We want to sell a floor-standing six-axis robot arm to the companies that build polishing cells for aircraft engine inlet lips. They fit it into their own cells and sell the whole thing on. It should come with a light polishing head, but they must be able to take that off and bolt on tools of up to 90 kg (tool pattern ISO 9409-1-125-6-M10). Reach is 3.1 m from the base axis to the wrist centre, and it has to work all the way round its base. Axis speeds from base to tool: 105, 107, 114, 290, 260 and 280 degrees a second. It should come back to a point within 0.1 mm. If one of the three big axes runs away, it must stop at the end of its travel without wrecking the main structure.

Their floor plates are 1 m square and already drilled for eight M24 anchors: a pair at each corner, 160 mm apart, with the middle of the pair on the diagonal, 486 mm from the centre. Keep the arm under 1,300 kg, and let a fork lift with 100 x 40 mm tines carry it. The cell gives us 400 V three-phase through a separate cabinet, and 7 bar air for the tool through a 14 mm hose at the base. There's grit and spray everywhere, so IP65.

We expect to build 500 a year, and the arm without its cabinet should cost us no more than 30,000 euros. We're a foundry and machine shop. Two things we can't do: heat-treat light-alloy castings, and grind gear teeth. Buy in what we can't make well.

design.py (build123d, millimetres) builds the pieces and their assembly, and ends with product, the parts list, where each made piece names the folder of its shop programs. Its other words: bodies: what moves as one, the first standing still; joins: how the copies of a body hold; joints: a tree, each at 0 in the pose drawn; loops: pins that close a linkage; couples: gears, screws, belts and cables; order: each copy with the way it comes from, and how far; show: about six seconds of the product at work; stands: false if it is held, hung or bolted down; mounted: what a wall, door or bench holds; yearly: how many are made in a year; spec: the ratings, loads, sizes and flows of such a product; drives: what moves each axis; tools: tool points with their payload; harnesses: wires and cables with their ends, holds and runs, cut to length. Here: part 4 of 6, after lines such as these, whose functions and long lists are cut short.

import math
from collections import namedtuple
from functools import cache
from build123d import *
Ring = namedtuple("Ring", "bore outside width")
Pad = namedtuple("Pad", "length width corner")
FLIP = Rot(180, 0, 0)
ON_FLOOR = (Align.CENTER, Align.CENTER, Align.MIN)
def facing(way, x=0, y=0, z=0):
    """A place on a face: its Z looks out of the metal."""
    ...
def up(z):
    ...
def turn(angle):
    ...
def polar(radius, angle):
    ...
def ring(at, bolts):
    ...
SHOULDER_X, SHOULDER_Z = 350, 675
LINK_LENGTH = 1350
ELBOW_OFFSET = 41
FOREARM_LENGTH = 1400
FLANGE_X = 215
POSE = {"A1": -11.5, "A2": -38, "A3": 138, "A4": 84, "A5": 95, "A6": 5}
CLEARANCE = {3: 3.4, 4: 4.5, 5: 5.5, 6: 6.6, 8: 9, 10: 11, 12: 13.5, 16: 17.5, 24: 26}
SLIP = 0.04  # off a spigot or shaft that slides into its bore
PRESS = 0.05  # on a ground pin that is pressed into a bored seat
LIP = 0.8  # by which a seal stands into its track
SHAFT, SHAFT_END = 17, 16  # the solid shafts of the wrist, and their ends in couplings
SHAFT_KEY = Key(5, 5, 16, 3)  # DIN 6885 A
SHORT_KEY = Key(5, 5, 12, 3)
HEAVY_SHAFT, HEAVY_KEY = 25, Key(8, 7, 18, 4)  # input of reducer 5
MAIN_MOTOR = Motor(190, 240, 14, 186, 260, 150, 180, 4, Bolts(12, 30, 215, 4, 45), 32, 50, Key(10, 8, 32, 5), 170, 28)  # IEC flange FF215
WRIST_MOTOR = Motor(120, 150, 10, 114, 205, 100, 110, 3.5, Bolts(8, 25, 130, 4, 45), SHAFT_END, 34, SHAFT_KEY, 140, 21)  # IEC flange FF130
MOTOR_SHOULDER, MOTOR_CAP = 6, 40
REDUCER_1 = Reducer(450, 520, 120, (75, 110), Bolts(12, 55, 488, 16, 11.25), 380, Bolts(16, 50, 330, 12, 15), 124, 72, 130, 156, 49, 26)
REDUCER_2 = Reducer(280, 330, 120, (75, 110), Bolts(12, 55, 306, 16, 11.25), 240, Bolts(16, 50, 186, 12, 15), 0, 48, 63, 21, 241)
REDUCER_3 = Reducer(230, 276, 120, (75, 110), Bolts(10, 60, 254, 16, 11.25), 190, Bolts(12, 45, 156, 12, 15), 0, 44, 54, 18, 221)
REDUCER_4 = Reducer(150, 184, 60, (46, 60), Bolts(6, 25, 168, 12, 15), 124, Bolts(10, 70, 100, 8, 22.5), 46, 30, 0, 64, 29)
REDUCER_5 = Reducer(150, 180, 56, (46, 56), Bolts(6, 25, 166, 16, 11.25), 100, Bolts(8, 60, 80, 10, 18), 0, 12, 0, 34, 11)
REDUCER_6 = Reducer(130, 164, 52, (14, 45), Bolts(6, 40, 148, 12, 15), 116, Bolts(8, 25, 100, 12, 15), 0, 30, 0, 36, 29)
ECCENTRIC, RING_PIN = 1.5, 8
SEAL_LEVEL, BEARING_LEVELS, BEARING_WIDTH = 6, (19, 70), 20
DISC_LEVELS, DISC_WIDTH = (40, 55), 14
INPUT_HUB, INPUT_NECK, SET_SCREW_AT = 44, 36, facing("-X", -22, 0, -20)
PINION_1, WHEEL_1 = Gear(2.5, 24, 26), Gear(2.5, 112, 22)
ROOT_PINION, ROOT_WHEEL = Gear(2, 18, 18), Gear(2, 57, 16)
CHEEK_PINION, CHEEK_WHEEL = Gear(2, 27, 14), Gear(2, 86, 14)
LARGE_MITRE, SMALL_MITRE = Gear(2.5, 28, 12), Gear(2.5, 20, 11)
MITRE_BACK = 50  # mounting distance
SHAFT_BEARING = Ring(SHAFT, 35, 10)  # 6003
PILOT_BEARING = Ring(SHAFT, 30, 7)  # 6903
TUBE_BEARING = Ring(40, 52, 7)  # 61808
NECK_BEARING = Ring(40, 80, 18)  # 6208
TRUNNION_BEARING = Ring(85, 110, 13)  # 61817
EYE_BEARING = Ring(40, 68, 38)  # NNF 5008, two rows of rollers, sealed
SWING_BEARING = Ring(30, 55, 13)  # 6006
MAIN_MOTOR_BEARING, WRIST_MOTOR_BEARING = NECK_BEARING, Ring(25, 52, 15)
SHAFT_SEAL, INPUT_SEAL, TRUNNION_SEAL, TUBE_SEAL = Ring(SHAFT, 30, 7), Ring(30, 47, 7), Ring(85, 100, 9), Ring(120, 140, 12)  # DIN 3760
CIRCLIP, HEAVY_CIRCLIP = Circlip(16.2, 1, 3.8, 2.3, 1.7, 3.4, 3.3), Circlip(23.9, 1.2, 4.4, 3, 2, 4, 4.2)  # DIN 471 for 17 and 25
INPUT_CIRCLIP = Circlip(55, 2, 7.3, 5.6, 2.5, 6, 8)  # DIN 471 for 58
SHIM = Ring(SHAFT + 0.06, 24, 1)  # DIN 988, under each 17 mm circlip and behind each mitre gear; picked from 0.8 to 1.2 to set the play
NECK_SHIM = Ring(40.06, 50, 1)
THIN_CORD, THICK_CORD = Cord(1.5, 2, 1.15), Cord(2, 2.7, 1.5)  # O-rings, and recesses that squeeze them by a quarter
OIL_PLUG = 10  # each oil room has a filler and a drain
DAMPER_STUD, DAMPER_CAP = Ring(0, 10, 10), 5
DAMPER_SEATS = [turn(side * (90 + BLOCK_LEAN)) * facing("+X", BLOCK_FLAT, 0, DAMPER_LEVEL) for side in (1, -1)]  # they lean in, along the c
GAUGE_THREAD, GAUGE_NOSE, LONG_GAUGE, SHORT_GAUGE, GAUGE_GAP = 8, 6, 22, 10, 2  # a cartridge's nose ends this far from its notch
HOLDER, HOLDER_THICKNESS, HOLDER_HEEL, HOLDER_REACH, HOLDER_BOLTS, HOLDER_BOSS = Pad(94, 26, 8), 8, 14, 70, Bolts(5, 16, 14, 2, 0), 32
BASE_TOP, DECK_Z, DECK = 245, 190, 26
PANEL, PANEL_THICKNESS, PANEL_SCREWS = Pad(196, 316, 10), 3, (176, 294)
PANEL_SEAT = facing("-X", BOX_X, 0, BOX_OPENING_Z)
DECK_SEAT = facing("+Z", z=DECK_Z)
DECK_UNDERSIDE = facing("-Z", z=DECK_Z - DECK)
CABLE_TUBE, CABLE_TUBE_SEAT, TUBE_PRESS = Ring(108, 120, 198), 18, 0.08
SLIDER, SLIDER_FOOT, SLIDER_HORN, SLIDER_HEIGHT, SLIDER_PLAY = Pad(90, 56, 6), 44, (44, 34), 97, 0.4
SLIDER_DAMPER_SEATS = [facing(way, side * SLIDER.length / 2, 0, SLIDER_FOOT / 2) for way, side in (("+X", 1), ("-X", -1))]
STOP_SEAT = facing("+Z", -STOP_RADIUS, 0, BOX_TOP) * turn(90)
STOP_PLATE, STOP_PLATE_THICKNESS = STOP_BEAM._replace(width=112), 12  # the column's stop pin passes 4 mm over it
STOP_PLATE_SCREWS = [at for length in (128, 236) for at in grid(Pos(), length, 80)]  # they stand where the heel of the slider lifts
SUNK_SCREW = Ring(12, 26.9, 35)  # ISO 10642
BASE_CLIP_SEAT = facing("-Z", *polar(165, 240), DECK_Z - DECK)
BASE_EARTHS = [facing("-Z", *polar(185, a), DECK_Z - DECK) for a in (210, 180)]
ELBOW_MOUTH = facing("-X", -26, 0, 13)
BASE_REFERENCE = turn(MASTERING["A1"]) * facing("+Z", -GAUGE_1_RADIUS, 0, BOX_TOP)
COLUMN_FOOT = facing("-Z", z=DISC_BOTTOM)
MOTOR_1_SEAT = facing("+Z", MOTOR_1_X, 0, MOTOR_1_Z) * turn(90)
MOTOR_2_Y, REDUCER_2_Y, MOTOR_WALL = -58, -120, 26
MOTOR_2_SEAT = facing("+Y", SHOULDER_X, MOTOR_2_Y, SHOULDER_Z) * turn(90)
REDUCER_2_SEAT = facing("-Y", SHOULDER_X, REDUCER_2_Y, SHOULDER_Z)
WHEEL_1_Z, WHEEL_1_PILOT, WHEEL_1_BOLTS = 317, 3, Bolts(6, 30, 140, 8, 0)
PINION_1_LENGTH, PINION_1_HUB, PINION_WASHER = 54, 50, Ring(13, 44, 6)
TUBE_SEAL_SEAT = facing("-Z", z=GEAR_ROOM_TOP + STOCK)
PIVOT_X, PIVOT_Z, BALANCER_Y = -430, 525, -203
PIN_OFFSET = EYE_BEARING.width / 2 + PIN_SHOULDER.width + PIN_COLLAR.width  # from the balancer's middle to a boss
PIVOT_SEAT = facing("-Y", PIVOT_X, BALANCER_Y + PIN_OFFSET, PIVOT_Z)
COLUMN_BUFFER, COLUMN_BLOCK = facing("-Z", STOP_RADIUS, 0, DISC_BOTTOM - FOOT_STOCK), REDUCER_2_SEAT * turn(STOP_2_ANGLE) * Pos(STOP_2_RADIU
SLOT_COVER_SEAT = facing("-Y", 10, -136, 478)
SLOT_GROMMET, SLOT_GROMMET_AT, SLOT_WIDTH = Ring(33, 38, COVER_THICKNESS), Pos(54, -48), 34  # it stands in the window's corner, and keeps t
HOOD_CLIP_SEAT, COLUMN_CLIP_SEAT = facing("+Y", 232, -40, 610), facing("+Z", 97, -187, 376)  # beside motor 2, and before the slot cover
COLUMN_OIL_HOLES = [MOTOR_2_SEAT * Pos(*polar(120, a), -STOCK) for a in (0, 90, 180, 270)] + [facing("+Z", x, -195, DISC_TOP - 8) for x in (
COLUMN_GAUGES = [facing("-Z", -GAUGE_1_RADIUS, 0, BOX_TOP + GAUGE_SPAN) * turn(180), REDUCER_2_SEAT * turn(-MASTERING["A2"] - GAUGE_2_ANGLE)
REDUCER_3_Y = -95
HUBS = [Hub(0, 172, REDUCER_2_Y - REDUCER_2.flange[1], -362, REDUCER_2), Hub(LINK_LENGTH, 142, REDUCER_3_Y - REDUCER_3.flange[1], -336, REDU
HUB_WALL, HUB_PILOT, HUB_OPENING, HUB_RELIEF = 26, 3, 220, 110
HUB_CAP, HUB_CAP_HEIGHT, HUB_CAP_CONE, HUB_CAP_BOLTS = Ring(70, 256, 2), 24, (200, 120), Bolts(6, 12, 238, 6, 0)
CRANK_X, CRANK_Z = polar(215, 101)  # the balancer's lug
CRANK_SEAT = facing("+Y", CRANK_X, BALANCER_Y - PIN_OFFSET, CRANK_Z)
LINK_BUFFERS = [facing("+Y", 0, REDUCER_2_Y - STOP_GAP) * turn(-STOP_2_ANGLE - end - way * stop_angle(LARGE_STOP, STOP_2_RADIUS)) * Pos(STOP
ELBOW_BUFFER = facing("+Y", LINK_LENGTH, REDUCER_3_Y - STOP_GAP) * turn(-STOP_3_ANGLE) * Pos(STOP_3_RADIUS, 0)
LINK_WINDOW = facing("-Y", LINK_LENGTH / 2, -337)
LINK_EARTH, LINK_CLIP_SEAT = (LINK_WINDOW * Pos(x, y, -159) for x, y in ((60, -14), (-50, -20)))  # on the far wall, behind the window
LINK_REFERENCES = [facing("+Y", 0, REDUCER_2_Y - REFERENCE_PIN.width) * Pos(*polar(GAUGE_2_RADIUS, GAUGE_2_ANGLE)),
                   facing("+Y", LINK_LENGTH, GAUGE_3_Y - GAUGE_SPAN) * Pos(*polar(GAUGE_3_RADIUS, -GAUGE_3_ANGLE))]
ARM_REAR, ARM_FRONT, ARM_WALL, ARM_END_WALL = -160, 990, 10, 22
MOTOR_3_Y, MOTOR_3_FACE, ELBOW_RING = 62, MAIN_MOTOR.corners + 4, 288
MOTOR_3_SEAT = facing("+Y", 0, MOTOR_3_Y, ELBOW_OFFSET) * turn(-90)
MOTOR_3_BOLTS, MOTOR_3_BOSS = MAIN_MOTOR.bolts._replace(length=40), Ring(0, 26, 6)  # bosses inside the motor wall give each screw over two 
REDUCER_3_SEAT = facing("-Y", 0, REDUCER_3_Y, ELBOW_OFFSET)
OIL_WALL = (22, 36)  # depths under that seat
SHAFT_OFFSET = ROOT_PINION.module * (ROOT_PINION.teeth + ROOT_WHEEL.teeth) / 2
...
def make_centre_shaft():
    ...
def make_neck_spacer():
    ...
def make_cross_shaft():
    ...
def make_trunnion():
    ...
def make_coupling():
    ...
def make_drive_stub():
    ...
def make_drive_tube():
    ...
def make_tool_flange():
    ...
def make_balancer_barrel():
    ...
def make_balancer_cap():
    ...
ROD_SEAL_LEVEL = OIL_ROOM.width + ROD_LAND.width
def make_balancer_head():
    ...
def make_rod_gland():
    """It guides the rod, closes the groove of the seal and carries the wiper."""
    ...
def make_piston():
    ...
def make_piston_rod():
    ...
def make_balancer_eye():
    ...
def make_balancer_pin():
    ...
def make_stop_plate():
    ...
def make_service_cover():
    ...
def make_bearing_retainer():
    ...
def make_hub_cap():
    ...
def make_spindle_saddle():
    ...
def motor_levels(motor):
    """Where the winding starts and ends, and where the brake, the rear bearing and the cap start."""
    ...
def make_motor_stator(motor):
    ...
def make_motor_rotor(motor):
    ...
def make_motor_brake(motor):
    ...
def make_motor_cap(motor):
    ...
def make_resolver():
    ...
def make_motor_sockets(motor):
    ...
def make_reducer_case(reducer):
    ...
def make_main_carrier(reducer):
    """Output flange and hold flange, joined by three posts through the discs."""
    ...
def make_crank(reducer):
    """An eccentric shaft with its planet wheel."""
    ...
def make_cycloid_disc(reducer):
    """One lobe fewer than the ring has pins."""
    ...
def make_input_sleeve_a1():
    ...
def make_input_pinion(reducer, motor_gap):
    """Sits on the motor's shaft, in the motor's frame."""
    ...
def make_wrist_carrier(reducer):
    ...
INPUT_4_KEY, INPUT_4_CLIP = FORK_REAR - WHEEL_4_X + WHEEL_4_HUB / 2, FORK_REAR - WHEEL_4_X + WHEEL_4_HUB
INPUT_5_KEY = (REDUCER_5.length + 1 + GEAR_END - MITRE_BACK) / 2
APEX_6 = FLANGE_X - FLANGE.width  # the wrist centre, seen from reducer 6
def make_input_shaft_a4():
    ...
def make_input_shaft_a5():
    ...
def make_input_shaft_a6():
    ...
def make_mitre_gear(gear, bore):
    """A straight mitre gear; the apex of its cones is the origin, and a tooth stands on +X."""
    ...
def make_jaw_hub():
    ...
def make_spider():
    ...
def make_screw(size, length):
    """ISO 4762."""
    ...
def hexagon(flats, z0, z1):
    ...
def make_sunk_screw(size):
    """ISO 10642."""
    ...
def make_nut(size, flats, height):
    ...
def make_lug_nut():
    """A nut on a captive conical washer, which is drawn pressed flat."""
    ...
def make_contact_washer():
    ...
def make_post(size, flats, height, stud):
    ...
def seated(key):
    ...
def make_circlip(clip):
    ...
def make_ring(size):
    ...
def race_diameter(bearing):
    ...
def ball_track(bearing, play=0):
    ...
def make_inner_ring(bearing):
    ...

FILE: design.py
def make_outer_ring(bearing):
    """With its balls and shields."""
    land = bearing.outside - 0.3 * (bearing.outside - bearing.bore)
    with BuildPart() as outer:
        add(sleeve(land, bearing.outside, 0, bearing.width))
        add(sleeve(race_diameter(bearing) + 0.06, land, 0.3, bearing.width - 0.3))
        add(ball_track(bearing))
    return outer.part


def roller_track(bearing, play=0):
    return sleeve(bearing.bore + 7 - 2 * play, bearing.outside - 8, 4 - play, bearing.width - 4 + play)


def make_roller_inner_ring(bearing):
    with BuildPart() as inner:
        add(sleeve(bearing.bore, bearing.bore + 11, 0, bearing.width))
        add(roller_track(bearing, 0.03), mode=Mode.SUBTRACT)
    return inner.part


def make_roller_outer_ring(bearing):
    """With its rollers and seals."""
    with BuildPart() as outer:
        add(sleeve(bearing.outside - 9, bearing.outside, 0.5, bearing.width - 0.5))
        add(sleeve(bearing.bore + 11.06, bearing.outside - 9, 1, bearing.width - 1))
        add(roller_track(bearing))
    return outer.part


def make_grease_nipple():
    """DIN 71412 A."""
    with BuildPart() as nipple:
        turned([(NIPPLE_STUD.outside, 0), (4.5, 6), (6.5, 10)], [(2, 10)], start=-NIPPLE_STUD.width, edge=0.8)
        add(make_nut(4, 7, 3))
    return nipple.part


def make_damper(damper):
    """A steel tube between two caps."""
    with BuildPart() as tube:
        turned([(DAMPER_STUD.outside, 0), (damper.outside, damper.length)], start=-DAMPER_STUD.width, edge=1)
        add([sleeve(0, damper.outside - 2 * damper.wall, DAMPER_CAP, damper.length - DAMPER_CAP), hexagon(6, DAMPER_CAP + 1, damper.length)], mode=Mode.SUBTRACT)
    return tube.part


def make_lip_seal(seal):
    r, outer, w = seal.bore / 2, seal.outside / 2, seal.width
    with BuildPart() as lip:
        add(spun([(r + 1, 0), (outer, 0), (outer, w), (outer - 1.4, w), (outer - 1.4, 2), (r + 2.4, 2), (r + 2.2, w - 0.5), (r + 1, w - 0.5), (r - LIP, 0.7 * w)]))
    return lip.part


@cache
def make_o_ring(bore, cord):
    """Round, as sold; its recess lies under z = 0."""
    with BuildPart() as o_ring:
        with BuildSketch(Plane.XZ):
            with Locations(((bore + cord.thickness) / 2, -cord.depth / 2)):
                Circle(cord.thickness / 2)
        revolve(axis=Axis.Z)
    return o_ring.part


def make_studded(stud, stud_length, steps):
    """Anything round that screws in with a stud."""
    with BuildPart() as piece:
        turned([(stud, 0), *steps], start=-stud_length)
    return piece.part


def make_cartridge(reach):
    """Its sprung pin, which the mastering tool pushes into the notch, is drawn back."""
    with BuildPart() as cartridge:
        turned([(GAUGE_NOSE, -HOLDER_THICKNESS), (GAUGE_THREAD, 0), (16, 6), (13, 14)], start=-reach)
    return cartridge.part


def make_swing_buffer():
    with BuildPart() as pad:
        add(slab(SWING_BUFFER, 0, SWING_BUFFER_THICKNESS))
        fillet(pad.edges().group_by(Axis.Z)[-1], 2)
    return pad.part


def make_drain_elbow():
    with BuildPart() as elbow:
        turned([(OIL_PLUG, 0), (18, 22)], start=-8)
        add(ELBOW_MOUTH * sleeve(0, 16, ELBOW_MOUTH.position.X, 0))
        add([sleeve(0, 7, -8, 17), ELBOW_MOUTH * sleeve(0, 6.5, ELBOW_MOUTH.position.X, 0)], mode=Mode.SUBTRACT)
    return elbow.part


def make_board_socket():
    """It stands on the board, and seals with its shoulder against the floor of the box."""
    with BuildPart() as socket:
        turned([(14, BOARD_STANDOFF - 4), (BOARD_SOCKET.outside, BOARD_STANDOFF), (BOARD_SOCKET.bore, BOARD_STANDOFF + BOARD_SOCKET.width)])
    return socket.part


def make_grub(size, length):
    """A set screw or a screw plug."""
    with BuildPart() as grub:
        turned([(size, 0)], start=-length)
        add(hexagon(size / 2, -0.4 * length, 0), mode=Mode.SUBTRACT)
    return grub.part


def make_accumulator():
    r, length = ACCUMULATOR.outside / 2, ACCUMULATOR.width
    with BuildPart() as vessel:
        add(spun([(0, 12), (r, 12), (r, length - 12), (0, length - 12)], [(1, 42), (2, 42)]))
        add(hexagon(27, 0, 16))
        add(sleeve(0, PORT_THREAD, -12, 0))
        add(sleeve(0, 24, length - 16, length))
        add(sleeve(0, 10, -12, 30), mode=Mode.SUBTRACT)
        add(spun([(0, 17), (r - 5, 17), (r - 5, length - 17), (0, length - 17)], [(1, 37), (2, 37)]), mode=Mode.SUBTRACT)
    return vessel.part


def clip_eye(bundle):
    """The middle of a P-clip's loop, seen from its screw; the cables run along X."""
    return Pos(0, bundle / 2 + CLIP_TAB, bundle / 2 + CLIP_LINER + CLIP_BAND)


def make_clip_band(bundle):
    r, bend, end = bundle / 2 + CLIP_LINER + CLIP_BAND / 2, 2, bundle / 2 + CLIP_TAB + CLIP_WIDTH / 2
    middle, upper = r + CLIP_BAND / 2, CLIP_LEGS - CLIP_BAND / 2
    fall = math.degrees(math.asin((middle - upper - bend) / (r + bend)))
    knee = polar(r + bend, fall)[0]
    with BuildPart() as band:
        with BuildLine(Plane.XZ) as path:
            Line((end, CLIP_BAND / 2), (0, CLIP_BAND / 2))
            CenterArc((0, middle), r, -90, -270 - fall)
            CenterArc((knee, upper + bend), bend, 180 - fall, 90 + fall)
            Line((knee, upper), (end, upper))
        with BuildSketch(Plane(origin=(end, 0, CLIP_BAND / 2), x_dir=(0, 1, 0), z_dir=(-1, 0, 0))):
            Rectangle(CLIP_WIDTH, CLIP_BAND)
        sweep(path=path.line)
        with Locations((bundle / 2 + CLIP_TAB, 0)):
            Cylinder(CLEARANCE[6] / 2, 10, mode=Mode.SUBTRACT)
        fillet(band.edges().filter_by(Axis.Z).group_by(Axis.X)[-1], 0.4 * CLIP_WIDTH)
    return band.part


def make_clip_liner(bundle):
    with BuildPart() as liner:
        with BuildSketch(Plane.YZ) as channel:
            with Locations((0, (CLIP_BAND + CLIP_LINER - 0.8) / 2)):
                Rectangle(CLIP_WIDTH + 2.4, CLIP_BAND + CLIP_LINER + 0.8)
            with Locations((0, CLIP_BAND / 2)):
                Rectangle(CLIP_WIDTH + 0.1, CLIP_BAND + 0.1, mode=Mode.SUBTRACT)
            with Locations((0, -0.5)):
                Rectangle(CLIP_WIDTH - 4, 1.2, mode=Mode.SUBTRACT)
        extrude(amount=bundle / 3)
        revolve(channel.sketch, axis=Axis((0, 0, clip_eye(bundle).position.Z), (0, 1, 0)), revolution_arc=290)
        split(bisect_by=Plane.XY)
    return liner.part


def make_cap_grommet():
    r, wall = HUB_CAP.bore / 2, HUB_CAP.width
    with BuildPart() as grommet:
        add(spun([(r - 5, -wall - 5), (r + 6, -wall - 5), (r + 6, -wall), (r, -wall), (r, 0), (r + 3, 0), (r + 3, 4), (r - 5, 4)], [(0, 4), (7, 4)]))
    return grommet.part


def make_slot_grommet():
    bore, r, wall = SLOT_GROMMET.bore / 2, SLOT_GROMMET.outside / 2, SLOT_GROMMET.width
    with BuildPart() as grommet:
        add(spun([(bore, -4), (r + 2, -4), (r + 2, 0), (r, 0), (r, wall), (r + 4, wall), (r + 4, wall + 5), (bore, wall + 5)], [(0, 3), (7, 4)]))
    return grommet.part


def make_arm_grommet():
    with BuildPart() as grommet:
        turned([(ARM_GROMMET.outside + PRESS, 0), (ARM_GROMMET.outside + 8, 3)], [(ARM_GROMMET.bore, 3)], start=-ARM_GROMMET.width)
    return grommet.part


def make_motor_socket():
    with BuildPart() as socket:
        with BuildSketch():
            RectangleRounded(MOTOR_SOCKET_SCREWS[0] + 12, MOTOR_SOCKET_SCREWS[1] + 12, 4)
            with GridLocations(*MOTOR_SOCKET_SCREWS, 2, 2):
                Circle(CLEARANCE[4] / 2, mode=Mode.SUBTRACT)
        extrude(amount=4)
        add(slab(MOTOR_SOCKET, -MOTOR_SOCKET_DEPTH, 28))
        add([at * hexagon(CABLE_GLAND.outside, 0, CABLE_GLAND.width) for at in MOTOR_GLANDS])
        with Locations(up(14)), GridLocations(0, MODULE_PITCH, 1, 6):
            Box(MOTOR_SOCKET.length - 8, MODULE_PITCH - 3, 20, align=ON_FLOOR, mode=Mode.SUBTRACT)
    return socket.part


def trumpet(flare):
    """A bell mouth round which a hose bends."""
    centre = (TRUMPET_BORE / 2 + TRUMPET_FLARE, 0)
    with BuildPart() as bell:
        with BuildSketch(Plane.XZ):
            with BuildLine():
                throat = CenterArc(centre, TRUMPET_FLARE, 180, -flare)
                Polyline(throat @ 0, throat @ 0 + (2 * TRUMPET_WALL, 0), throat @ 1 + (TRUMPET_WALL, -2 * TRUMPET_WALL), throat @ 1 + (TRUMPET_WALL, 0), throat @ 1)
            make_face()
        revolve(axis=Axis.Z)
    return bell.part


def make_hose_retractor():
    """Its hose lies in a U round a sheave on a sprung carriage."""
    with BuildPart() as box:
        for less, mode in ((0, Mode.ADD), (RETRACTOR_WALL, Mode.SUBTRACT)):
            with BuildSketch(Plane.XY.offset(less)):
                Circle(RETRACTOR_RADIUS - less)
                Rectangle(RETRACTOR_LENGTH - less, 2 * (RETRACTOR_RADIUS - less), align=(Align.MIN, Align.CENTER))
            extrude(amount=RETRACTOR_HEIGHT - 2 * less, mode=mode)
        add([RETRACTOR_OUTLET * trumpet(OUTLET_FLARE), RETRACTOR_INLET * sleeve(0, FITTING.outside, RETRACTOR_INLET.position.X - RETRACTOR_LENGTH, 0)])
        add(RETRACTOR_OUTLET * sleeve(0, TRUMPET_BORE, -2 * RETRACTOR_WALL, 0), mode=Mode.SUBTRACT)
        with Locations(*RETRACTOR_SCREWS):
            Cylinder(8, RETRACTOR_HEIGHT, align=ON_FLOOR)
            Cylinder(CLEARANCE[6] / 2, RETRACTOR_HEIGHT, align=ON_FLOOR, mode=Mode.SUBTRACT)
    return box.part


def clamp_half(z0, z1):
    with BuildPart() as half:
        add(slab(HOSE_CLAMP, z0, z1))
        add(HOSE_CLAMP_EYE * sleeve(0, AIR_HOSE + 1, -HOSE_CLAMP.length, HOSE_CLAMP.length), mode=Mode.SUBTRACT)
        add([at * sleeve(0, CLEARANCE[HOSE_CLAMP_BOLTS.size], z0, z1) for at in ring(Pos(), HOSE_CLAMP_BOLTS)], mode=Mode.SUBTRACT)
    return half.part


def make_hose_clamp():
    with BuildPart() as clamp:
        add([clamp_half(0, HOSE_CLAMP_LEVEL), HOSE_CLAMP_EYE * FLIP * up(HOSE_CLAMP.length / 2) * trumpet(CLAMP_FLARE)])
    return clamp.part


def make_swivel_stem():
    foot, head = (SWIVEL_LEVELS[0] + side * (SWIVEL_RING.width / 2 + 0.1) for side in (-1, 1))
    with BuildPart() as stem:
        turned([(SWIVEL_FLANGE.outside, SWIVEL_FLANGE.width), (32, foot), (SWIVEL_RING.bore - SLIP, head), (32, head + SWIVEL_RING.width)])
        add(facing("-X", z=SWIVEL_LEVELS[1]) * sleeve(0, FITTING.outside, 0, FITTING_REACH))
        add([at * sleeve(0, CLEARANCE[SWIVEL_BOLTS.size], 0, SWIVEL_FLANGE.width) for at in ring(Pos(), SWIVEL_BOLTS)], mode=Mode.SUBTRACT)
    return stem.part


def pipe_socket(back):
    """Round the end of a pipe that leaves along Z."""
    return spun([(0, -back), (FITTING.outside / 2, -back), (FITTING.outside / 2, FITTING.width), (FITTING.bore / 2, FITTING.width), (FITTING.bore / 2, -AIR_PIPE_FLOAT), (0, -AIR_PIPE_FLOAT)])


def make_swivel_ring():
    """About the start of the air pipe."""
    with BuildPart() as swivel:
        add([facing("+X", -SWIVEL_RING.width / 2, 0, FITTING.width - FITTING_REACH) * make_ring(SWIVEL_RING), pipe_socket(8)])
    return swivel.part


def make_union_hub():
    with BuildPart() as hub:
        add(up(UNION_START) * plain(UNION_HUB))
        add(UNION_OUTLET * Pos(-4, -5) * slab(Pad(14, 32, 4), -20, 0))
        add(UNION_OUTLET * sleeve(0, FITTING.outside, -20, 0))
    return hub.part


def make_union_ring():
    """About the wrist's centre, with its inlet elbow and the torque arm that ties it to the swing housing."""
    foot, inlet = holder_place(UNION_ARM), AIR_PIPE_AT * up(AIR_PIPE.width)
    with BuildPart() as union:
        add(foot * Pos(40, 0) * slab(Pad(104, UNION_ARM_WIDTH, HOLDER.corner), 0, HOLDER_THICKNESS))
        add(facing("+X", FLANGE_X) * sleeve(0, UNION_RING.bore, 0, UNION_RING.width), mode=Mode.SUBTRACT)
        add(facing("+X", FLANGE_X + UNION_START) * plain(UNION_RING))
        add([inlet * facing("+X", z=13) * sleeve(0, FITTING.outside + 2, -UNION_ELBOW, 13), inlet * FLIP * pipe_socket(13)])
        add([at * sleeve(0, CLEARANCE[HOLDER_BOLTS.size], 0, HOLDER_THICKNESS) for at in ring(foot, HOLDER_BOLTS)], mode=Mode.SUBTRACT)
    return union.part


def make_spindle_body():
    rear, front = SPINDLE_ENDS
    with BuildPart() as body:
        turned([(16, rear + 20), (52, rear + 60), (SPINDLE.outside, front - 70), (48, front)], start=rear, edge=2)
        add(sleeve(0, 30.08, rear + 69.9, front), mode=Mode.SUBTRACT)
    return body.part


def make_spindle_shaft():
    with BuildPart() as shaft:
        turned([(30, MOP_AT - 6), (MOP_WASHER.outside, MOP_AT), (MOP.bore, MOP_AT + MOP.width + 24)], start=SPINDLE_ENDS[0] + 70)
    return shaft.part


def make_mop():
    with BuildPart() as mop:
        add(spun([(MOP.bore / 2, 0), (MOP.outside / 2, 0), (MOP.outside / 2, MOP.width), (MOP.bore / 2, MOP.width)], [(1, 12), (2, 12)]))
    return mop.part


# ================================================================ places
BASE = turn(180)
COLUMN = BASE * turn(POSE["A1"])
LINK = COLUMN * Pos(SHOULDER_X, 0, SHOULDER_Z) * Rot(0, POSE["A2"], 0)
FOREARM = LINK * Pos(LINK_LENGTH, 0, 0) * Rot(0, POSE["A3"], 0) * up(-ELBOW_OFFSET)
WRIST = FOREARM * Pos(FOREARM_LENGTH, 0, 0)
FORK = WRIST * Rot(POSE["A4"], 0, 0)
SWING = FORK * Rot(0, POSE["A5"], 0)
HAND = SWING * Rot(POSE["A6"], 0, 0)
TOOL = HAND * facing("+X", FLANGE_X)
ALONG = facing("+X")


def point(at):
    return [round(v, 4) for v in at.position]


def way(at, length=1):
    return [round(v * length, 6) for v in at.z_axis.direction]


def bearing_of(at, target):
    """The angle round a frame's Z at which a place lies."""
    x, y, _ = (at.inverse() * target).position
    return math.degrees(math.atan2(y, x))


def meshed(driver, driver_gear, seat, gear):
    """The seat, turned until a gap of its gear faces a tooth of the driver."""
    a, b = bearing_of(driver, seat * up(MITRE_BACK)), bearing_of(seat, driver * up(MITRE_BACK))
    sense = round((driver * turn(a)).y_axis.direction.dot((seat * turn(b)).y_axis.direction))
    return seat * turn(b + (180 - sense * a * driver_gear.teeth) / gear.teeth)


# main reducers: where case and carrier lie, and how their cranks and discs stand between them
MAIN_REDUCERS = [REDUCER_1, REDUCER_2, REDUCER_3]
CASES = [seat * FLIP * up(-r.flange[1]) for seat, r in zip((COLUMN * COLUMN_FOOT, COLUMN * REDUCER_2_SEAT, FOREARM * REDUCER_3_SEAT), MAIN_REDUCERS)]
CARRIERS = [BASE * DECK_SEAT, *(LINK * hub_seat(hub) for hub in HUBS)]
CRANK_ANGLES = [-r.pins * bearing_of(case, carrier * Pos(1, 0)) for r, case, carrier in zip(MAIN_REDUCERS, CASES, CARRIERS)]
CRANKS = [[carrier * Pos(*polar(r.cranks, a)) * turn(angle) for a in (0, 120, 240)] for r, carrier, angle in zip(MAIN_REDUCERS, CARRIERS, CRANK_ANGLES)]
DISCS = [[carrier * turn(half) * Pos(*polar(ECCENTRIC, angle), z) for half, z in zip((0, 180), DISC_LEVELS)] for carrier, angle in zip(CARRIERS, CRANK_ANGLES)]
CASE_4, CARRIER_4 = WRIST * REDUCER_4_SEAT, FORK * REDUCER_4_SEAT
CASE_5, CARRIER_5 = (link * facing("+Y", 0, MITRE_BACK) for link in (FORK, SWING))
CASE_6, CARRIER_6 = SWING * REDUCER_6_SEAT, HAND * REDUCER_6_SEAT
TRUNNION = SWING * facing("-Y")

# gear trains
RING_WHEEL = COLUMN * up(WHEEL_1_Z)
MOTOR_PINION = meshed(RING_WHEEL, WHEEL_1, COLUMN * MOTOR_1_SEAT * up(-MOTOR_SHOULDER) * FLIP, PINION_1)
NECK = FORK * ALONG
NECK_APEX = NECK * up(CROSS_X) * FLIP

PINIONS = [meshed(NECK, ROOT_WHEEL, WRIST * facing("+X", z=z), ROOT_PINION) * turn(a) for z, a in ((SHAFT_OFFSET, 180), (-SHAFT_OFFSET, 0))]  # clamping screws outward
DRIVE_SHAFTS = [at * up(-FOREARM_LENGTH) for at in PINIONS]
STUBS = [at * turn(180) * end for at in DRIVE_SHAFTS for end in (up(DRIVE_REAR) * FLIP, up(DRIVE_FRONT))]
JAW_HUBS = [*STUBS, *(at * turn(180) * up(2 * JAW_HUB.width + JAW_GAP) * FLIP for at in STUBS)]  # on the drive shafts, then on motors and pinions
CROSS_5 = meshed(NECK_APEX, LARGE_MITRE, FORK * facing("+Y", CROSS_X), LARGE_MITRE)
INPUT_5 = meshed(CROSS_5, CHEEK_PINION, FORK * facing("+Y"), CHEEK_WHEEL)
CROSS_6 = meshed(NECK_APEX, SMALL_MITRE, FORK * facing("-Y", CROSS_X), SMALL_MITRE)
AXLE_6 = meshed(CROSS_6, CHEEK_PINION, FORK * facing("-Y"), CHEEK_WHEEL)
MITRE_6 = meshed(AXLE_6, SMALL_MITRE, SWING * ALONG, SMALL_MITRE)
CROSS_SHAFTS = [CROSS_5, CROSS_6, AXLE_6]
RETAINERS = [FORK * seat * Pos(CROSS_X, 0, CHEEK_FLOOR) for seat in CHEEK_SEATS]
SHAFT_BEARINGS = [at * up(z) for at in PINIONS for z in (PLATE_FRONT + PLATE_SPIGOT - SHAFT_BEARING.width, PLATE_REAR - PLATE_SPIGOT)]
SHAFT_BEARINGS += [at * up(z) for at in CROSS_SHAFTS for z in (MITRE_BACK, CHEEK_FLOOR - SHAFT_BEARING.width)]
CIRCLIPS = [*(at * up(PINION_CLIP + CIRCLIP.width) * FLIP for at in PINIONS), *(at * up(CROSS_CLIP) for at in CROSS_SHAFTS)]
SHIMS = [at * FLIP for at in (*CIRCLIPS, *(apex * up(MITRE_BACK) for apex in (NECK_APEX, *CROSS_SHAFTS, MITRE_6)))]

# motors 1 to 6
MOTORS = [COLUMN * MOTOR_1_SEAT, COLUMN * MOTOR_2_SEAT, FOREARM * MOTOR_3_SEAT, *(FOREARM * seat for seat in REAR_MOTOR_SEATS), WRIST * PLATE_FACES[1] * turn(-90)]
MOTOR_SIZES = [MAIN_MOTOR] * 3 + [WRIST_MOTOR] * 3
ROTORS = [MOTOR_PINION * FLIP * up(MOTOR_SHOULDER), *MOTORS[1:3], *(at * up(ARM_REAR) * FLIP for at in DRIVE_SHAFTS), NECK * up(PLATE_REAR - PLATE_SPIGOT) * FLIP]
SOCKETS = [at * facing("+X", motor.body / 2, 0, motor.sockets) * turn(angle) for at, motor, angle in zip(MOTORS, MOTOR_SIZES, (90, -90, -150, 180, -90, 0))]
MOTOR_BEARINGS = [at * up(z) for at, motor in zip(MOTORS, MOTOR_SIZES) for z in (3, motor_levels(motor)[3])]

# balancer
PIVOT, CRANK_PIN = (COLUMN * Pos(PIVOT_X, BALANCER_Y, PIVOT_Z)).position, (LINK * Pos(CRANK_X, BALANCER_Y, CRANK_Z)).position
BALANCER_LENGTH = (CRANK_PIN - PIVOT).length
BALANCER = Location(Plane(PIVOT, x_dir=(CRANK_PIN - PIVOT).cross(COLUMN.y_axis.direction), z_dir=CRANK_PIN - PIVOT))
CYLINDER_HEAD = BALANCER * up(HEAD_START)
ROD_GLAND = CYLINDER_HEAD * up(HEAD_THICKNESS)
PISTON = BALANCER * up(BALANCER_LENGTH - PISTON_GAP)
EYES = [BALANCER * facing("+Y") * turn(-90), BALANCER * facing("+Y", z=BALANCER_LENGTH) * turn(90)]
PINS = [COLUMN * PIVOT_SEAT, LINK * CRANK_SEAT]
EYE_BEARINGS, KEEPERS = ([at * up(PIN_OFFSET + side * EYE_BEARING.width / 2) for at in PINS] for side in (-1, 1))

# covers, panel, cable clips
PANEL_AT = BASE * PANEL_SEAT
SLOT_COVER_AT = COLUMN * SLOT_COVER_SEAT
SERVICE_COVERS = [LINK * LINK_WINDOW, FOREARM * ARM_WINDOW]
HUB_CAPS = [LINK * hub_back(hub) * up(HUB_CAP_HEIGHT) * FLIP for hub in HUBS]
CHEEK_COVERS = [FORK * seat * up(CHEEK_RIM + GASKET_GAP) for seat in CHEEK_SEATS]
BOX_SEAT = PANEL_AT * Pos(*BOARD_BOX_AT) * FLIP * turn(90)
BOX_FLOOR = BOX_SEAT * up(GASKET_GAP + BOARD_BOX_HEIGHT - BOARD_BOX_FLOOR)
BOARD_TOP = BOX_FLOOR * up(-BOARD_STANDOFF)
X30, X31, EARTH, AIR_PORT, DRAIN_PORT = (PANEL_AT * Pos(*at, PANEL_THICKNESS) for at in (MOTOR_SOCKET_AT, DATA_SOCKET_AT, EARTH_STUD_AT, AIR_PORT_AT, DRAIN_PORT_AT))
EARTH_FACES = [EARTH, EARTH * up(-PANEL_THICKNESS) * FLIP]  # outside and inside
EARTH_LUGS = [at * up(CONTACT_WASHER.width + EARTH_NUT.width) for at in EARTH_FACES]  # the cell's conductor, the earth lead and the base strap
EARTH_LUGS += [EARTH_LUGS[1] * up(LUG_THICKNESS + LUG_WASHER.width + EARTH_NUT.width)]
TALL_POSTS = [BASE * BASE_CLIP_SEAT, COLUMN * HOOD_CLIP_SEAT, LINK * LINK_CLIP_SEAT]
TRUNK_CLIPS = [post * up(TALL_POST) * turn(angle) for post, angle in zip(TALL_POSTS, (180, 90))]
ARM_CLIPS = [COLUMN * COLUMN_CLIP_SEAT * up(SHORT_POST) * turn(98), TALL_POSTS[2] * up(TALL_POST), FOREARM * ARM_LUGS[0] * turn(150)]
REAR_CLIP = FOREARM * ARM_LUGS[1] * turn(180)
SMALL_CLIP = FOREARM * ARM_CLIP_SEAT
RETRACTOR, WRIST_CLAMP, SWIVEL, PIPE = FOREARM * RETRACTOR_SEAT, FORK * HOSE_CLAMP_SEAT, CHEEK_COVERS[1] * SWIVEL_SEAT, SWING * AIR_PIPE_AT
SPINDLE_AT = TOOL * facing("+Y", z=SPINDLE_HEIGHT)
BONDS = [*(BASE * at for at in BASE_EARTHS), LINK * LINK_EARTH]

# stops, mastering gauges and oil rooms
STOPS, ELBOW_STOP = [COLUMN * COLUMN_BUFFER, *(LINK * at for at in LINK_BUFFERS)], LINK * ELBOW_BUFFER
STOP_SLIDER, BLOCKS = BASE * STOP_SEAT * up(-SLIDER_FOOT - SLIDER_PLAY), [COLUMN * COLUMN_BLOCK, FOREARM * ARM_BLOCK]
DAMPERS = {"Crash damper": [*(STOP_SLIDER * at for at in SLIDER_DAMPER_SEATS), *(BLOCKS[0] * at for at in DAMPER_SEATS)], "Elbow crash damper": [BLOCKS[1] * at for at in DAMPER_SEATS]}
GAUGES = [*(COLUMN * at for at in COLUMN_GAUGES), FOREARM * ARM_GAUGE, SWING * SWING_GAUGE]  # those on holders: axes 1, 2, 3 and 6
CARTRIDGES = [*(at * FLIP for at in GAUGES[:3]), WRIST * ALONG * ROOT_GAUGE, FORK * FORK_EARS[0]]  # axes 1 to 5
REFERENCES = [BASE * BASE_REFERENCE, *(LINK * at for at in LINK_REFERENCES)]
OIL_ROOMS = {"column": [COLUMN * at for at in COLUMN_OIL_HOLES], "elbow": [FOREARM * at for at in ARM_OIL_HOLES], "root": [WRIST * ALONG * at for at in ROOT_OIL_HOLES],
             "cheeks": [cover * at for cover in CHEEK_COVERS for at in COVER_OIL_HOLES], "swing": [SWING * at for at in SWING_OIL_HOLES]}
OIL_HOLES = [(room, at) for room, holes in OIL_ROOMS.items() for at in holes]
# The faces of carriers 4 and 5 and of the trunnion have no room for an O-ring and take anaerobic flange sealant
O_RINGS = {"Main motor": (MAIN_MOTOR.spigot, THIN_CORD), "Deck": (MAIN_MOTOR.spigot, THIN_CORD), "Wrist motor": (WRIST_MOTOR.spigot, THIN_CORD), "Root": (ROOT_ROOM, THIN_CORD),
           "Barrel": (BARREL.bore + 2, BARREL_CORD), **{f"A{k} case": (r.body, THICK_CORD) for k, r in enumerate((*MAIN_REDUCERS, REDUCER_4, REDUCER_5, REDUCER_6), 1)}}


def screw(bolts):
    return make_screw(bolts.size, bolts.length)


def o_ring(name):
    return make_o_ring(*O_RINGS[name])


def clipped(seat, bundle):
    return seat * Pos(0, bundle / 2 + CLIP_TAB) * turn(-90)


def main_bearing(reducer):
    return Ring(reducer.output, reducer.output + 2 * reducer.race, BEARING_WIDTH)


def main_seal(reducer):
    return main_bearing(reducer)._replace(width=10)


if __name__ == "__main__":
    stator, rotor, brake, cap, sockets = (cache(f) for f in (make_motor_stator, make_motor_rotor, make_motor_brake, make_motor_cap, make_motor_sockets))
    inner, outer, seal, plain, crank, disc = (cache(f) for f in (make_inner_ring, make_outer_ring, make_lip_seal, make_ring, make_crank, make_cycloid_disc))
    mitre, band, liner, circlip, damper = (cache(f) for f in (make_mitre_gear, make_clip_band, make_clip_liner, make_circlip, make_damper))
    eye_inner, eye_outer, nipple = make_roller_inner_ring(EYE_BEARING), make_roller_outer_ring(EYE_BEARING), make_grease_nipple()
    earth_nut, lug_nut, contact_washer = make_nut(*EARTH_NUT), make_lug_nut(), make_contact_washer()
    jaw_hub, spider, stub, drive_tube, cross_shaft, cheek_pinion = make_jaw_hub(), make_spider(), make_drive_stub(), make_drive_tube(), make_cross_shaft(), make_cheek_pinion()
    retainer, cheek_cover, service_cover, hub_cap, saddle = make_bearing_retainer(), make_cheek_cover(), make_service_cover(), make_hub_cap(), make_spindle_saddle()
    eye, pin, accumulator, resolver, grommet, oil_plug = make_balancer_eye(), make_balancer_pin(), make_accumulator(), make_resolver(), make_cap_grommet(), make_grub(OIL_PLUG, 8)
    stop_pin, stop_block, swing_buffer, gasket, sunk_screw = make_stop_pin(), make_stop_block(), make_swing_buffer(), make_cheek_gasket(), make_sunk_screw(SUNK_SCREW)
    cartridge, holder, reference_pin, board_socket = make_cartridge(LONG_GAUGE), make_gauge_holder(), make_reference_pin(), make_board_socket()
    tall_post, standoff = make_post(6, 10, TALL_POST, POST_STUD), make_post(3, 5.5, BOARD_STANDOFF, BOARD_BOX_FLOOR)
    nut_4, socket_nut, panel_nut = make_nut(4, 7, 3.2), make_nut(BOARD_SOCKET.bore, 19, 3), make_nut(DATA_SOCKET, 24, 3)
    assembly = Compound(children=[
        BASE * make_base_frame(),  # Base frame-1
        COLUMN * make_column(),  # Column-1
        LINK * make_link_arm(),  # Link arm-1
        FOREARM * make_forearm(),  # Forearm-1
        WRIST * ALONG * make_bearing_plate(),  # Bearing plate-1
        WRIST * ALONG * make_wrist_root(),  # Wrist root-1
        WRIST * facing("-X", PLATE_FRONT) * o_ring("Root"),  # Root O-ring-1
        FORK * make_fork(),  # Fork-1
        SWING * make_swing_housing(),  # Swing housing-1
        TOOL * make_tool_flange(),  # Tool flange-1
        *[at * screw(WRIST_BOLTS) for at in ring(WRIST * facing("+X", ROOT_SCREW_SEAT - WRIST_BOLTS_SUNK), WRIST_BOLTS)],  # Wrist screw
        *[at * screw(PLATE_BOLTS) for at in ring(WRIST * facing("-X", PLATE_REAR + PLATE_BOLTS_SUNK), PLATE_BOLTS)],  # Plate screw

        *[at * stator(MAIN_MOTOR) for at in MOTORS[:3]],  # Main motor stator
        *[at * rotor(MAIN_MOTOR) for at in ROTORS[:3]],  # Main motor rotor
        *[at * brake(MAIN_MOTOR) for at in MOTORS[:3]],  # Main motor brake
        *[at * up(MAIN_MOTOR.length - MOTOR_CAP) * resolver for at in MOTORS[:3]],  # Main motor resolver
        *[at * cap(MAIN_MOTOR) for at in MOTORS[:3]],  # Main motor cap
        *[at * sockets(MAIN_MOTOR) for at in SOCKETS[:3]],  # Main motor sockets
        *[at * inner(MAIN_MOTOR_BEARING) for at in MOTOR_BEARINGS[:6]],  # Main motor inner ring
        *[at * outer(MAIN_MOTOR_BEARING) for at in MOTOR_BEARINGS[:6]],  # Main motor outer ring
        *[at * stator(WRIST_MOTOR) for at in MOTORS[3:]],  # Wrist motor stator
        *[at * rotor(WRIST_MOTOR) for at in ROTORS[3:]],  # Wrist motor rotor
        *[at * brake(WRIST_MOTOR) for at in MOTORS[3:]],  # Wrist motor brake
        *[at * up(WRIST_MOTOR.length - MOTOR_CAP) * resolver for at in MOTORS[3:]],  # Wrist motor resolver
        *[at * cap(WRIST_MOTOR) for at in MOTORS[3:]],  # Wrist motor cap
        *[at * sockets(WRIST_MOTOR) for at in SOCKETS[3:]],  # Wrist motor sockets
        *[at * inner(WRIST_MOTOR_BEARING) for at in MOTOR_BEARINGS[6:]],  # Wrist motor inner ring
        *[at * outer(WRIST_MOTOR_BEARING) for at in MOTOR_BEARINGS[6:]],  # Wrist motor outer ring
        *[at * screw(MAIN_MOTOR.bolts) for motor in MOTORS[:2] for at in ring(motor * up(MAIN_MOTOR.flange), MAIN_MOTOR.bolts)],  # Main motor screw
        *[at * screw(MOTOR_3_BOLTS) for at in ring(MOTORS[2] * up(MAIN_MOTOR.flange), MOTOR_3_BOLTS)],  # Elbow motor screw
        *[at * screw(WRIST_MOTOR.bolts) for motor in MOTORS[3:] for at in ring(motor * up(WRIST_MOTOR.flange), WRIST_MOTOR.bolts)],  # Wrist motor screw
        *[at * o_ring("Main motor") for at in MOTORS[:2]],  # Main motor O-ring
        MOTORS[5] * o_ring("Wrist motor"),  # Wrist motor O-ring-1

        CASES[0] * make_reducer_case(REDUCER_1),  # A1 reducer case-1
        COLUMN * COLUMN_FOOT * o_ring("A1 case"),  # A1 case O-ring-1
        BASE * DECK_SEAT * o_ring("Deck"),  # Deck O-ring-1
        CARRIERS[0] * make_main_carrier(REDUCER_1),  # A1 reducer carrier-1
        COLUMN * DECK_SEAT * make_input_sleeve_a1(),  # A1 reducer input-1
        *[at * crank(REDUCER_1) for at in CRANKS[0]],  # A1 eccentric shaft
        *[at * disc(REDUCER_1) for at in DISCS[0]],  # A1 cycloid disc
        *[CASES[0] * up(z) * inner(main_bearing(REDUCER_1)) for z in BEARING_LEVELS],  # A1 main bearing inner ring
        *[CASES[0] * up(z) * outer(main_bearing(REDUCER_1)) for z in BEARING_LEVELS],  # A1 main bearing outer ring
        CASES[0] * up(SEAL_LEVEL) * seal(main_seal(REDUCER_1)),  # A1 output seal-1
        *[at * screw(REDUCER_1.case_bolts) for at in ring(CASES[0] * up(REDUCER_1.flange[0]) * FLIP, REDUCER_1.case_bolts)],  # A1 case screw
        *[at * screw(REDUCER_1.output_bolts) for at in ring(BASE * DECK_UNDERSIDE, REDUCER_1.output_bolts)],  # A1 carrier screw
        RING_WHEEL * make_wheel_a1(),  # Wheel A1-1
        *[at * screw(WHEEL_1_BOLTS) for at in ring(RING_WHEEL * up(WHEEL_1.width - WHEEL_1_PILOT), WHEEL_1_BOLTS)],  # Wheel screw
        MOTOR_PINION * make_pinion_a1(),  # Pinion A1-1
        MOTOR_PINION * up(PINION_1_LENGTH) * plain(PINION_WASHER),  # Pinion washer-1
        MOTOR_PINION * up(PINION_1_LENGTH + PINION_WASHER.width) * make_screw(12, 35),  # Pinion screw-1
        up(DECK_Z - CABLE_TUBE_SEAT) * make_cable_tube(),  # Cable tube-1
        COLUMN * TUBE_SEAL_SEAT * up(-TUBE_SEAL.width) * seal(TUBE_SEAL),  # Tube seal-1
        STOP_SLIDER * make_stop_slider(),  # Stop slider-1
        BASE * STOP_SEAT * make_stop_plate(),  # Stop plate-1
        *[BASE * STOP_SEAT * at * up(STOP_PLATE_THICKNESS) * sunk_screw for at in STOP_PLATE_SCREWS],  # Stop plate screw

        CASES[1] * make_reducer_case(REDUCER_2),  # A2 reducer case-1
        COLUMN * REDUCER_2_SEAT * o_ring("A2 case"),  # A2 case O-ring-1
        CARRIERS[1] * make_main_carrier(REDUCER_2),  # A2 reducer carrier-1
        ROTORS[1] * make_input_pinion(REDUCER_2, MOTOR_2_Y - REDUCER_2_Y),  # A2 reducer input-1
        *[at * crank(REDUCER_2) for at in CRANKS[1]],  # A2 eccentric shaft
        *[at * disc(REDUCER_2) for at in DISCS[1]],  # A2 cycloid disc
        *[CASES[1] * up(z) * inner(main_bearing(REDUCER_2)) for z in BEARING_LEVELS],  # A2 main bearing inner ring
        *[CASES[1] * up(z) * outer(main_bearing(REDUCER_2)) for z in BEARING_LEVELS],  # A2 main bearing outer ring
        CASES[1] * up(SEAL_LEVEL) * seal(main_seal(REDUCER_2)),  # A2 output seal-1
        *[at * screw(REDUCER_2.case_bolts) for at in ring(CASES[1] * up(REDUCER_2.flange[0]) * FLIP, REDUCER_2.case_bolts)],  # A2 case screw
        *[at * screw(REDUCER_2.output_bolts) for at in ring(CARRIERS[1] * up(-HUB_WALL) * FLIP, REDUCER_2.output_bolts)],  # A2 carrier screw

        CASES[2] * make_reducer_case(REDUCER_3),  # A3 reducer case-1
        FOREARM * REDUCER_3_SEAT * o_ring("A3 case"),  # A3 case O-ring-1
        CARRIERS[2] * make_main_carrier(REDUCER_3),  # A3 reducer carrier-1
        ROTORS[2] * make_input_pinion(REDUCER_3, MOTOR_3_Y - REDUCER_3_Y),  # A3 reducer input-1
        *[at * crank(REDUCER_3) for at in CRANKS[2]],  # A3 eccentric shaft
        *[at * disc(REDUCER_3) for at in DISCS[2]],  # A3 cycloid disc
        *[CASES[2] * up(z) * inner(main_bearing(REDUCER_3)) for z in BEARING_LEVELS],  # A3 main bearing inner ring
        *[CASES[2] * up(z) * outer(main_bearing(REDUCER_3)) for z in BEARING_LEVELS],  # A3 main bearing outer ring
        CASES[2] * up(SEAL_LEVEL) * seal(main_seal(REDUCER_3)),  # A3 output seal-1
        *[at * screw(REDUCER_3.case_bolts) for at in ring(CASES[2] * up(REDUCER_3.flange[0]) * FLIP, REDUCER_3.case_bolts)],  # A3 case screw
        *[at * screw(REDUCER_3.output_bolts) for at in ring(CARRIERS[2] * up(-HUB_WALL) * FLIP, REDUCER_3.output_bolts)],  # A3 carrier screw
        *[at * SET_SCREW_AT * make_grub(6, 6) for at in ROTORS[1:3]],  # Input set screw
        FOREARM * REDUCER_3_SEAT * up(-OIL_WALL[0] - INPUT_SEAL.width - 1) * seal(INPUT_SEAL),  # Input seal-1

        *[at * drive_tube for at in DRIVE_SHAFTS],  # Drive tube
        *[at * stub for at in STUBS],  # Drive stub
        *[at * jaw_hub for at in JAW_HUBS],  # Jaw hub
        *[at * JAW_SCREW_AT * make_screw(3, 12) for at in JAW_HUBS],  # Jaw hub screw
        *[at * up(JAW_HUB.width) * spider for at in STUBS],  # Spider
        NECK * up(CENTRE_SHOULDER) * FLIP * make_coupling(),  # Coupling-1
        PINIONS[0] * make_pinion_shaft_a4(),  # Pinion shaft A4-1
        PINIONS[1] * make_pinion_shaft_a5(),  # Pinion shaft A5-1
        *[at * up(PLATE_FRONT - 18) * seal(SHAFT_SEAL) for at in PINIONS],  # Pinion seal
        *[at * inner(SHAFT_BEARING) for at in SHAFT_BEARINGS],  # Shaft bearing inner ring
        *[at * outer(SHAFT_BEARING) for at in SHAFT_BEARINGS],  # Shaft bearing outer ring
        *[at * circlip(CIRCLIP) for at in CIRCLIPS],  # Circlip
        *[at * plain(SHIM) for at in SHIMS],  # Shim
        *[at * key_place(SHAFT_END, JAW_HUB.width / 2) * seated(SHORT_KEY) for at in STUBS],  # Stub key
        *[at * key_place(SHAFT_END, PINION_SHOULDER - JAW_HUB.width / 2) * seated(SHORT_KEY) for at in PINIONS],  # Pinion key
        *[NECK * key_place(size, z) * seated(SHAFT_KEY) for size, z in zip((SHAFT_END, SHAFT), CENTRE_KEYS)],  # Centre shaft key
        *[at * key_place(SHAFT, z) * seated(SHAFT_KEY) for at in CROSS_SHAFTS for z in CROSS_KEYS],  # Cross shaft key

        *[NECK * key_place(TUBE_BEARING.bore, z) * seated(SHORT_KEY) for z in TUBE_KEYS],  # Hollow shaft key

        CASE_4 * make_reducer_case(REDUCER_4),  # A4 reducer case-1
        CASE_4 * up(REDUCER_4.flange[0]) * o_ring("A4 case"),  # A4 case O-ring-1
        CARRIER_4 * make_wrist_carrier(REDUCER_4),  # A4 reducer carrier-1
        CARRIER_4 * make_input_shaft_a4(),  # A4 reducer input-1
        CARRIER_4 * key_place(WHEEL_4_BORE, INPUT_4_KEY) * seated(SHORT_KEY),  # A4 input key-1
        CARRIER_4 * make_wheel_a4(),  # Wheel A4-1
        CARRIER_4 * up(INPUT_4_CLIP) * circlip(INPUT_CIRCLIP),  # Input circlip-1
        *[at * screw(REDUCER_4.case_bolts) for at in ring(CASE_4 * up(REDUCER_4.length), REDUCER_4.case_bolts)],  # A4 case screw
        *[at * screw(REDUCER_4.output_bolts) for at in ring(CARRIER_4 * up(REDUCER_4.length - 11), REDUCER_4.output_bolts)],  # A4 carrier screw

        NECK * make_hollow_shaft(),  # Hollow shaft-1
        NECK * make_tube_wheel(),  # Tube wheel-1
        NECK * up(PLATE_FRONT + PLATE_SPIGOT) * FLIP * inner(TUBE_BEARING),  # Tube bearing inner ring-1
        NECK * up(PLATE_FRONT + PLATE_SPIGOT) * FLIP * outer(TUBE_BEARING),  # Tube bearing outer ring-1
        NECK_APEX * up(MITRE_BACK) * inner(NECK_BEARING),  # Neck bearing inner ring-1
        NECK_APEX * up(MITRE_BACK) * outer(NECK_BEARING),  # Neck bearing outer ring-1
        NECK_APEX * up(MITRE_BACK + NECK_BEARING.width) * make_neck_spacer(),  # Neck spacer-1
        NECK_APEX * up(MITRE_BACK) * FLIP * plain(NECK_SHIM),  # Neck shim-1
        NECK_APEX * mitre(LARGE_MITRE, NECK_BEARING.bore),  # Hollow mitre gear-1
        CROSS_5 * mitre(LARGE_MITRE, SHAFT),  # Large mitre gear-1
        *[at * cross_shaft for at in CROSS_SHAFTS],  # Cross shaft
        *[at * cheek_pinion for at in CROSS_SHAFTS[:2]],  # Cheek pinion
        *[at * retainer for at in RETAINERS],  # Bearing retainer
        *[at * screw(RETAINER_BOLTS) for seat in RETAINERS for at in ring(seat * up(RETAINER.width), RETAINER_BOLTS)],  # Retainer screw
        INPUT_5 * make_cheek_wheel_a5(),  # Cheek wheel A5-1
        INPUT_5 * up(GEAR_END) * circlip(HEAVY_CIRCLIP),  # Wheel circlip-1
        CASE_5 * make_reducer_case(REDUCER_5),  # A5 reducer case-1
        CASE_5 * up(REDUCER_5.flange[0]) * o_ring("A5 case"),  # A5 case O-ring-1
        CARRIER_5 * make_wrist_carrier(REDUCER_5),  # A5 reducer carrier-1
        INPUT_5 * up(MITRE_BACK) * make_input_shaft_a5(),  # A5 reducer input-1
        INPUT_5 * key_place(HEAVY_SHAFT, MITRE_BACK + INPUT_5_KEY) * seated(HEAVY_KEY),  # A5 input key-1
        *[at * screw(REDUCER_5.case_bolts) for at in ring(CASE_5 * up(REDUCER_5.length), REDUCER_5.case_bolts)],  # A5 case screw
        *[at * screw(REDUCER_5.output_bolts) for at in ring(CARRIER_5 * up(REDUCER_5.length - 9), REDUCER_5.output_bolts)],  # A5 carrier screw
        *[at * cheek_cover for at in CHEEK_COVERS],  # Cheek cover
        *[at * up(-(GASKET + GASKET_GAP) / 2) * gasket for at in CHEEK_COVERS],  # Cheek gasket
        *[cover * at * up(COVER_RIM) * make_screw(5, 16) for cover in CHEEK_COVERS for at in CHEEK_SCREWS],  # Cheek cover screw

        NECK * make_centre_shaft(),  # Centre shaft-1
        NECK_APEX * up(MITRE_BACK) * inner(PILOT_BEARING),  # Pilot bearing inner ring-1
        NECK_APEX * up(MITRE_BACK) * outer(PILOT_BEARING),  # Pilot bearing outer ring-1
        *[at * mitre(SMALL_MITRE, SHAFT) for at in (NECK_APEX, CROSS_6, AXLE_6, MITRE_6)],  # Small mitre gear
        AXLE_6 * make_cheek_wheel_a6(),  # Cheek wheel A6-1
        TRUNNION * make_trunnion(),  # Trunnion-1
        *[at * screw(TRUNNION_BOLTS) for at in ring(TRUNNION * up(CHEEK_FLOOR), TRUNNION_BOLTS)],  # Trunnion screw
        TRUNNION * up(TRUNNION_BEARING_Y) * inner(TRUNNION_BEARING),  # Trunnion bearing inner ring-1
        TRUNNION * up(TRUNNION_BEARING_Y) * outer(TRUNNION_BEARING),  # Trunnion bearing outer ring-1
        TRUNNION * up(TRUNNION_SEAL_Y) * seal(TRUNNION_SEAL),  # Trunnion seal-1
        CASE_6 * make_reducer_case(REDUCER_6),  # A6 reducer case-1
        SWING * facing("+X", SWING_FRONT) * o_ring("A6 case"),  # A6 case O-ring-1
        CARRIER_6 * make_wrist_carrier(REDUCER_6),  # A6 reducer carrier-1
        MITRE_6 * up(APEX_6) * FLIP * make_input_shaft_a6(),  # A6 reducer input-1
        MITRE_6 * key_place(SHAFT, MITRE_KEY) * seated(SHAFT_KEY),  # A6 input key-1
        MITRE_6 * up(SWING_BEARING_X) * inner(SWING_BEARING),  # Swing bearing inner ring-1
        MITRE_6 * up(SWING_BEARING_X) * outer(SWING_BEARING),  # Swing bearing outer ring-1
        *[at * screw(REDUCER_6.case_bolts) for at in ring(CASE_6 * up(REDUCER_6.flange[0]) * FLIP, REDUCER_6.case_bolts)],  # A6 case screw
        *[at * screw(REDUCER_6.output_bolts) for at in ring(TOOL * up(-9), REDUCER_6.output_bolts)],  # A6 carrier screw

        BALANCER * up(BARREL_START) * make_balancer_barrel(),  # Balancer barrel-1
        BALANCER * make_balancer_cap(),  # Balancer cap-1
        CYLINDER_HEAD * make_balancer_head(),  # Balancer head-1
        PISTON * make_piston(),  # Piston-1
        PISTON * up(PISTON_LENGTH) * make_piston_rod(),  # Piston rod-1
        *[at * eye for at in EYES],  # Balancer eye
        *[at * eye_inner for at in EYE_BEARINGS],  # Eye bearing inner ring
        *[at * eye_outer for at in EYE_BEARINGS],  # Eye bearing outer ring
        *[at * EYE_NIPPLE * nipple for at in EYES],  # Grease nipple
        *[at * pin for at in PINS],  # Balancer pin
        *[at * plain(Ring(17, 50, 3)) for at in KEEPERS],  # Keeper washer
        *[at * up(3) * make_screw(16, 25) for at in KEEPERS],  # Keeper screw
        *[at * screw(CAP_BOLTS) for at in ring(BALANCER * up(EYE_LENGTH) * FLIP, CAP_BOLTS)],  # Balancer cap screw
        *[at * screw(HEAD_BOLTS) for at in ring(CYLINDER_HEAD * up(HEAD_THICKNESS), HEAD_BOLTS)],  # Balancer head screw
        PISTON * up(PISTON_SEAL_LEVEL) * plain(PISTON_SEAL._replace(outside=PISTON_SEAL.outside + 2 * LIP)),  # Piston seal-1
        *[PISTON * up(z) * plain(GUIDE_RING._replace(outside=GUIDE_RING.outside - SLIP)) for z in GUIDE_LEVELS],  # Guide band
        CYLINDER_HEAD * up(ROD_SEAL_LEVEL + ROD_GROOVE) * FLIP * seal(ROD_SEAL),  # Rod seal-1
        ROD_GLAND * make_rod_gland(),  # Rod gland-1
        *[at * screw(GLAND_BOLTS) for at in ring(ROD_GLAND * up(GLAND.width), GLAND_BOLTS)],  # Gland screw
        ROD_GLAND * up(GLAND.width - ROD_WIPER.width) * seal(ROD_WIPER),  # Rod wiper-1
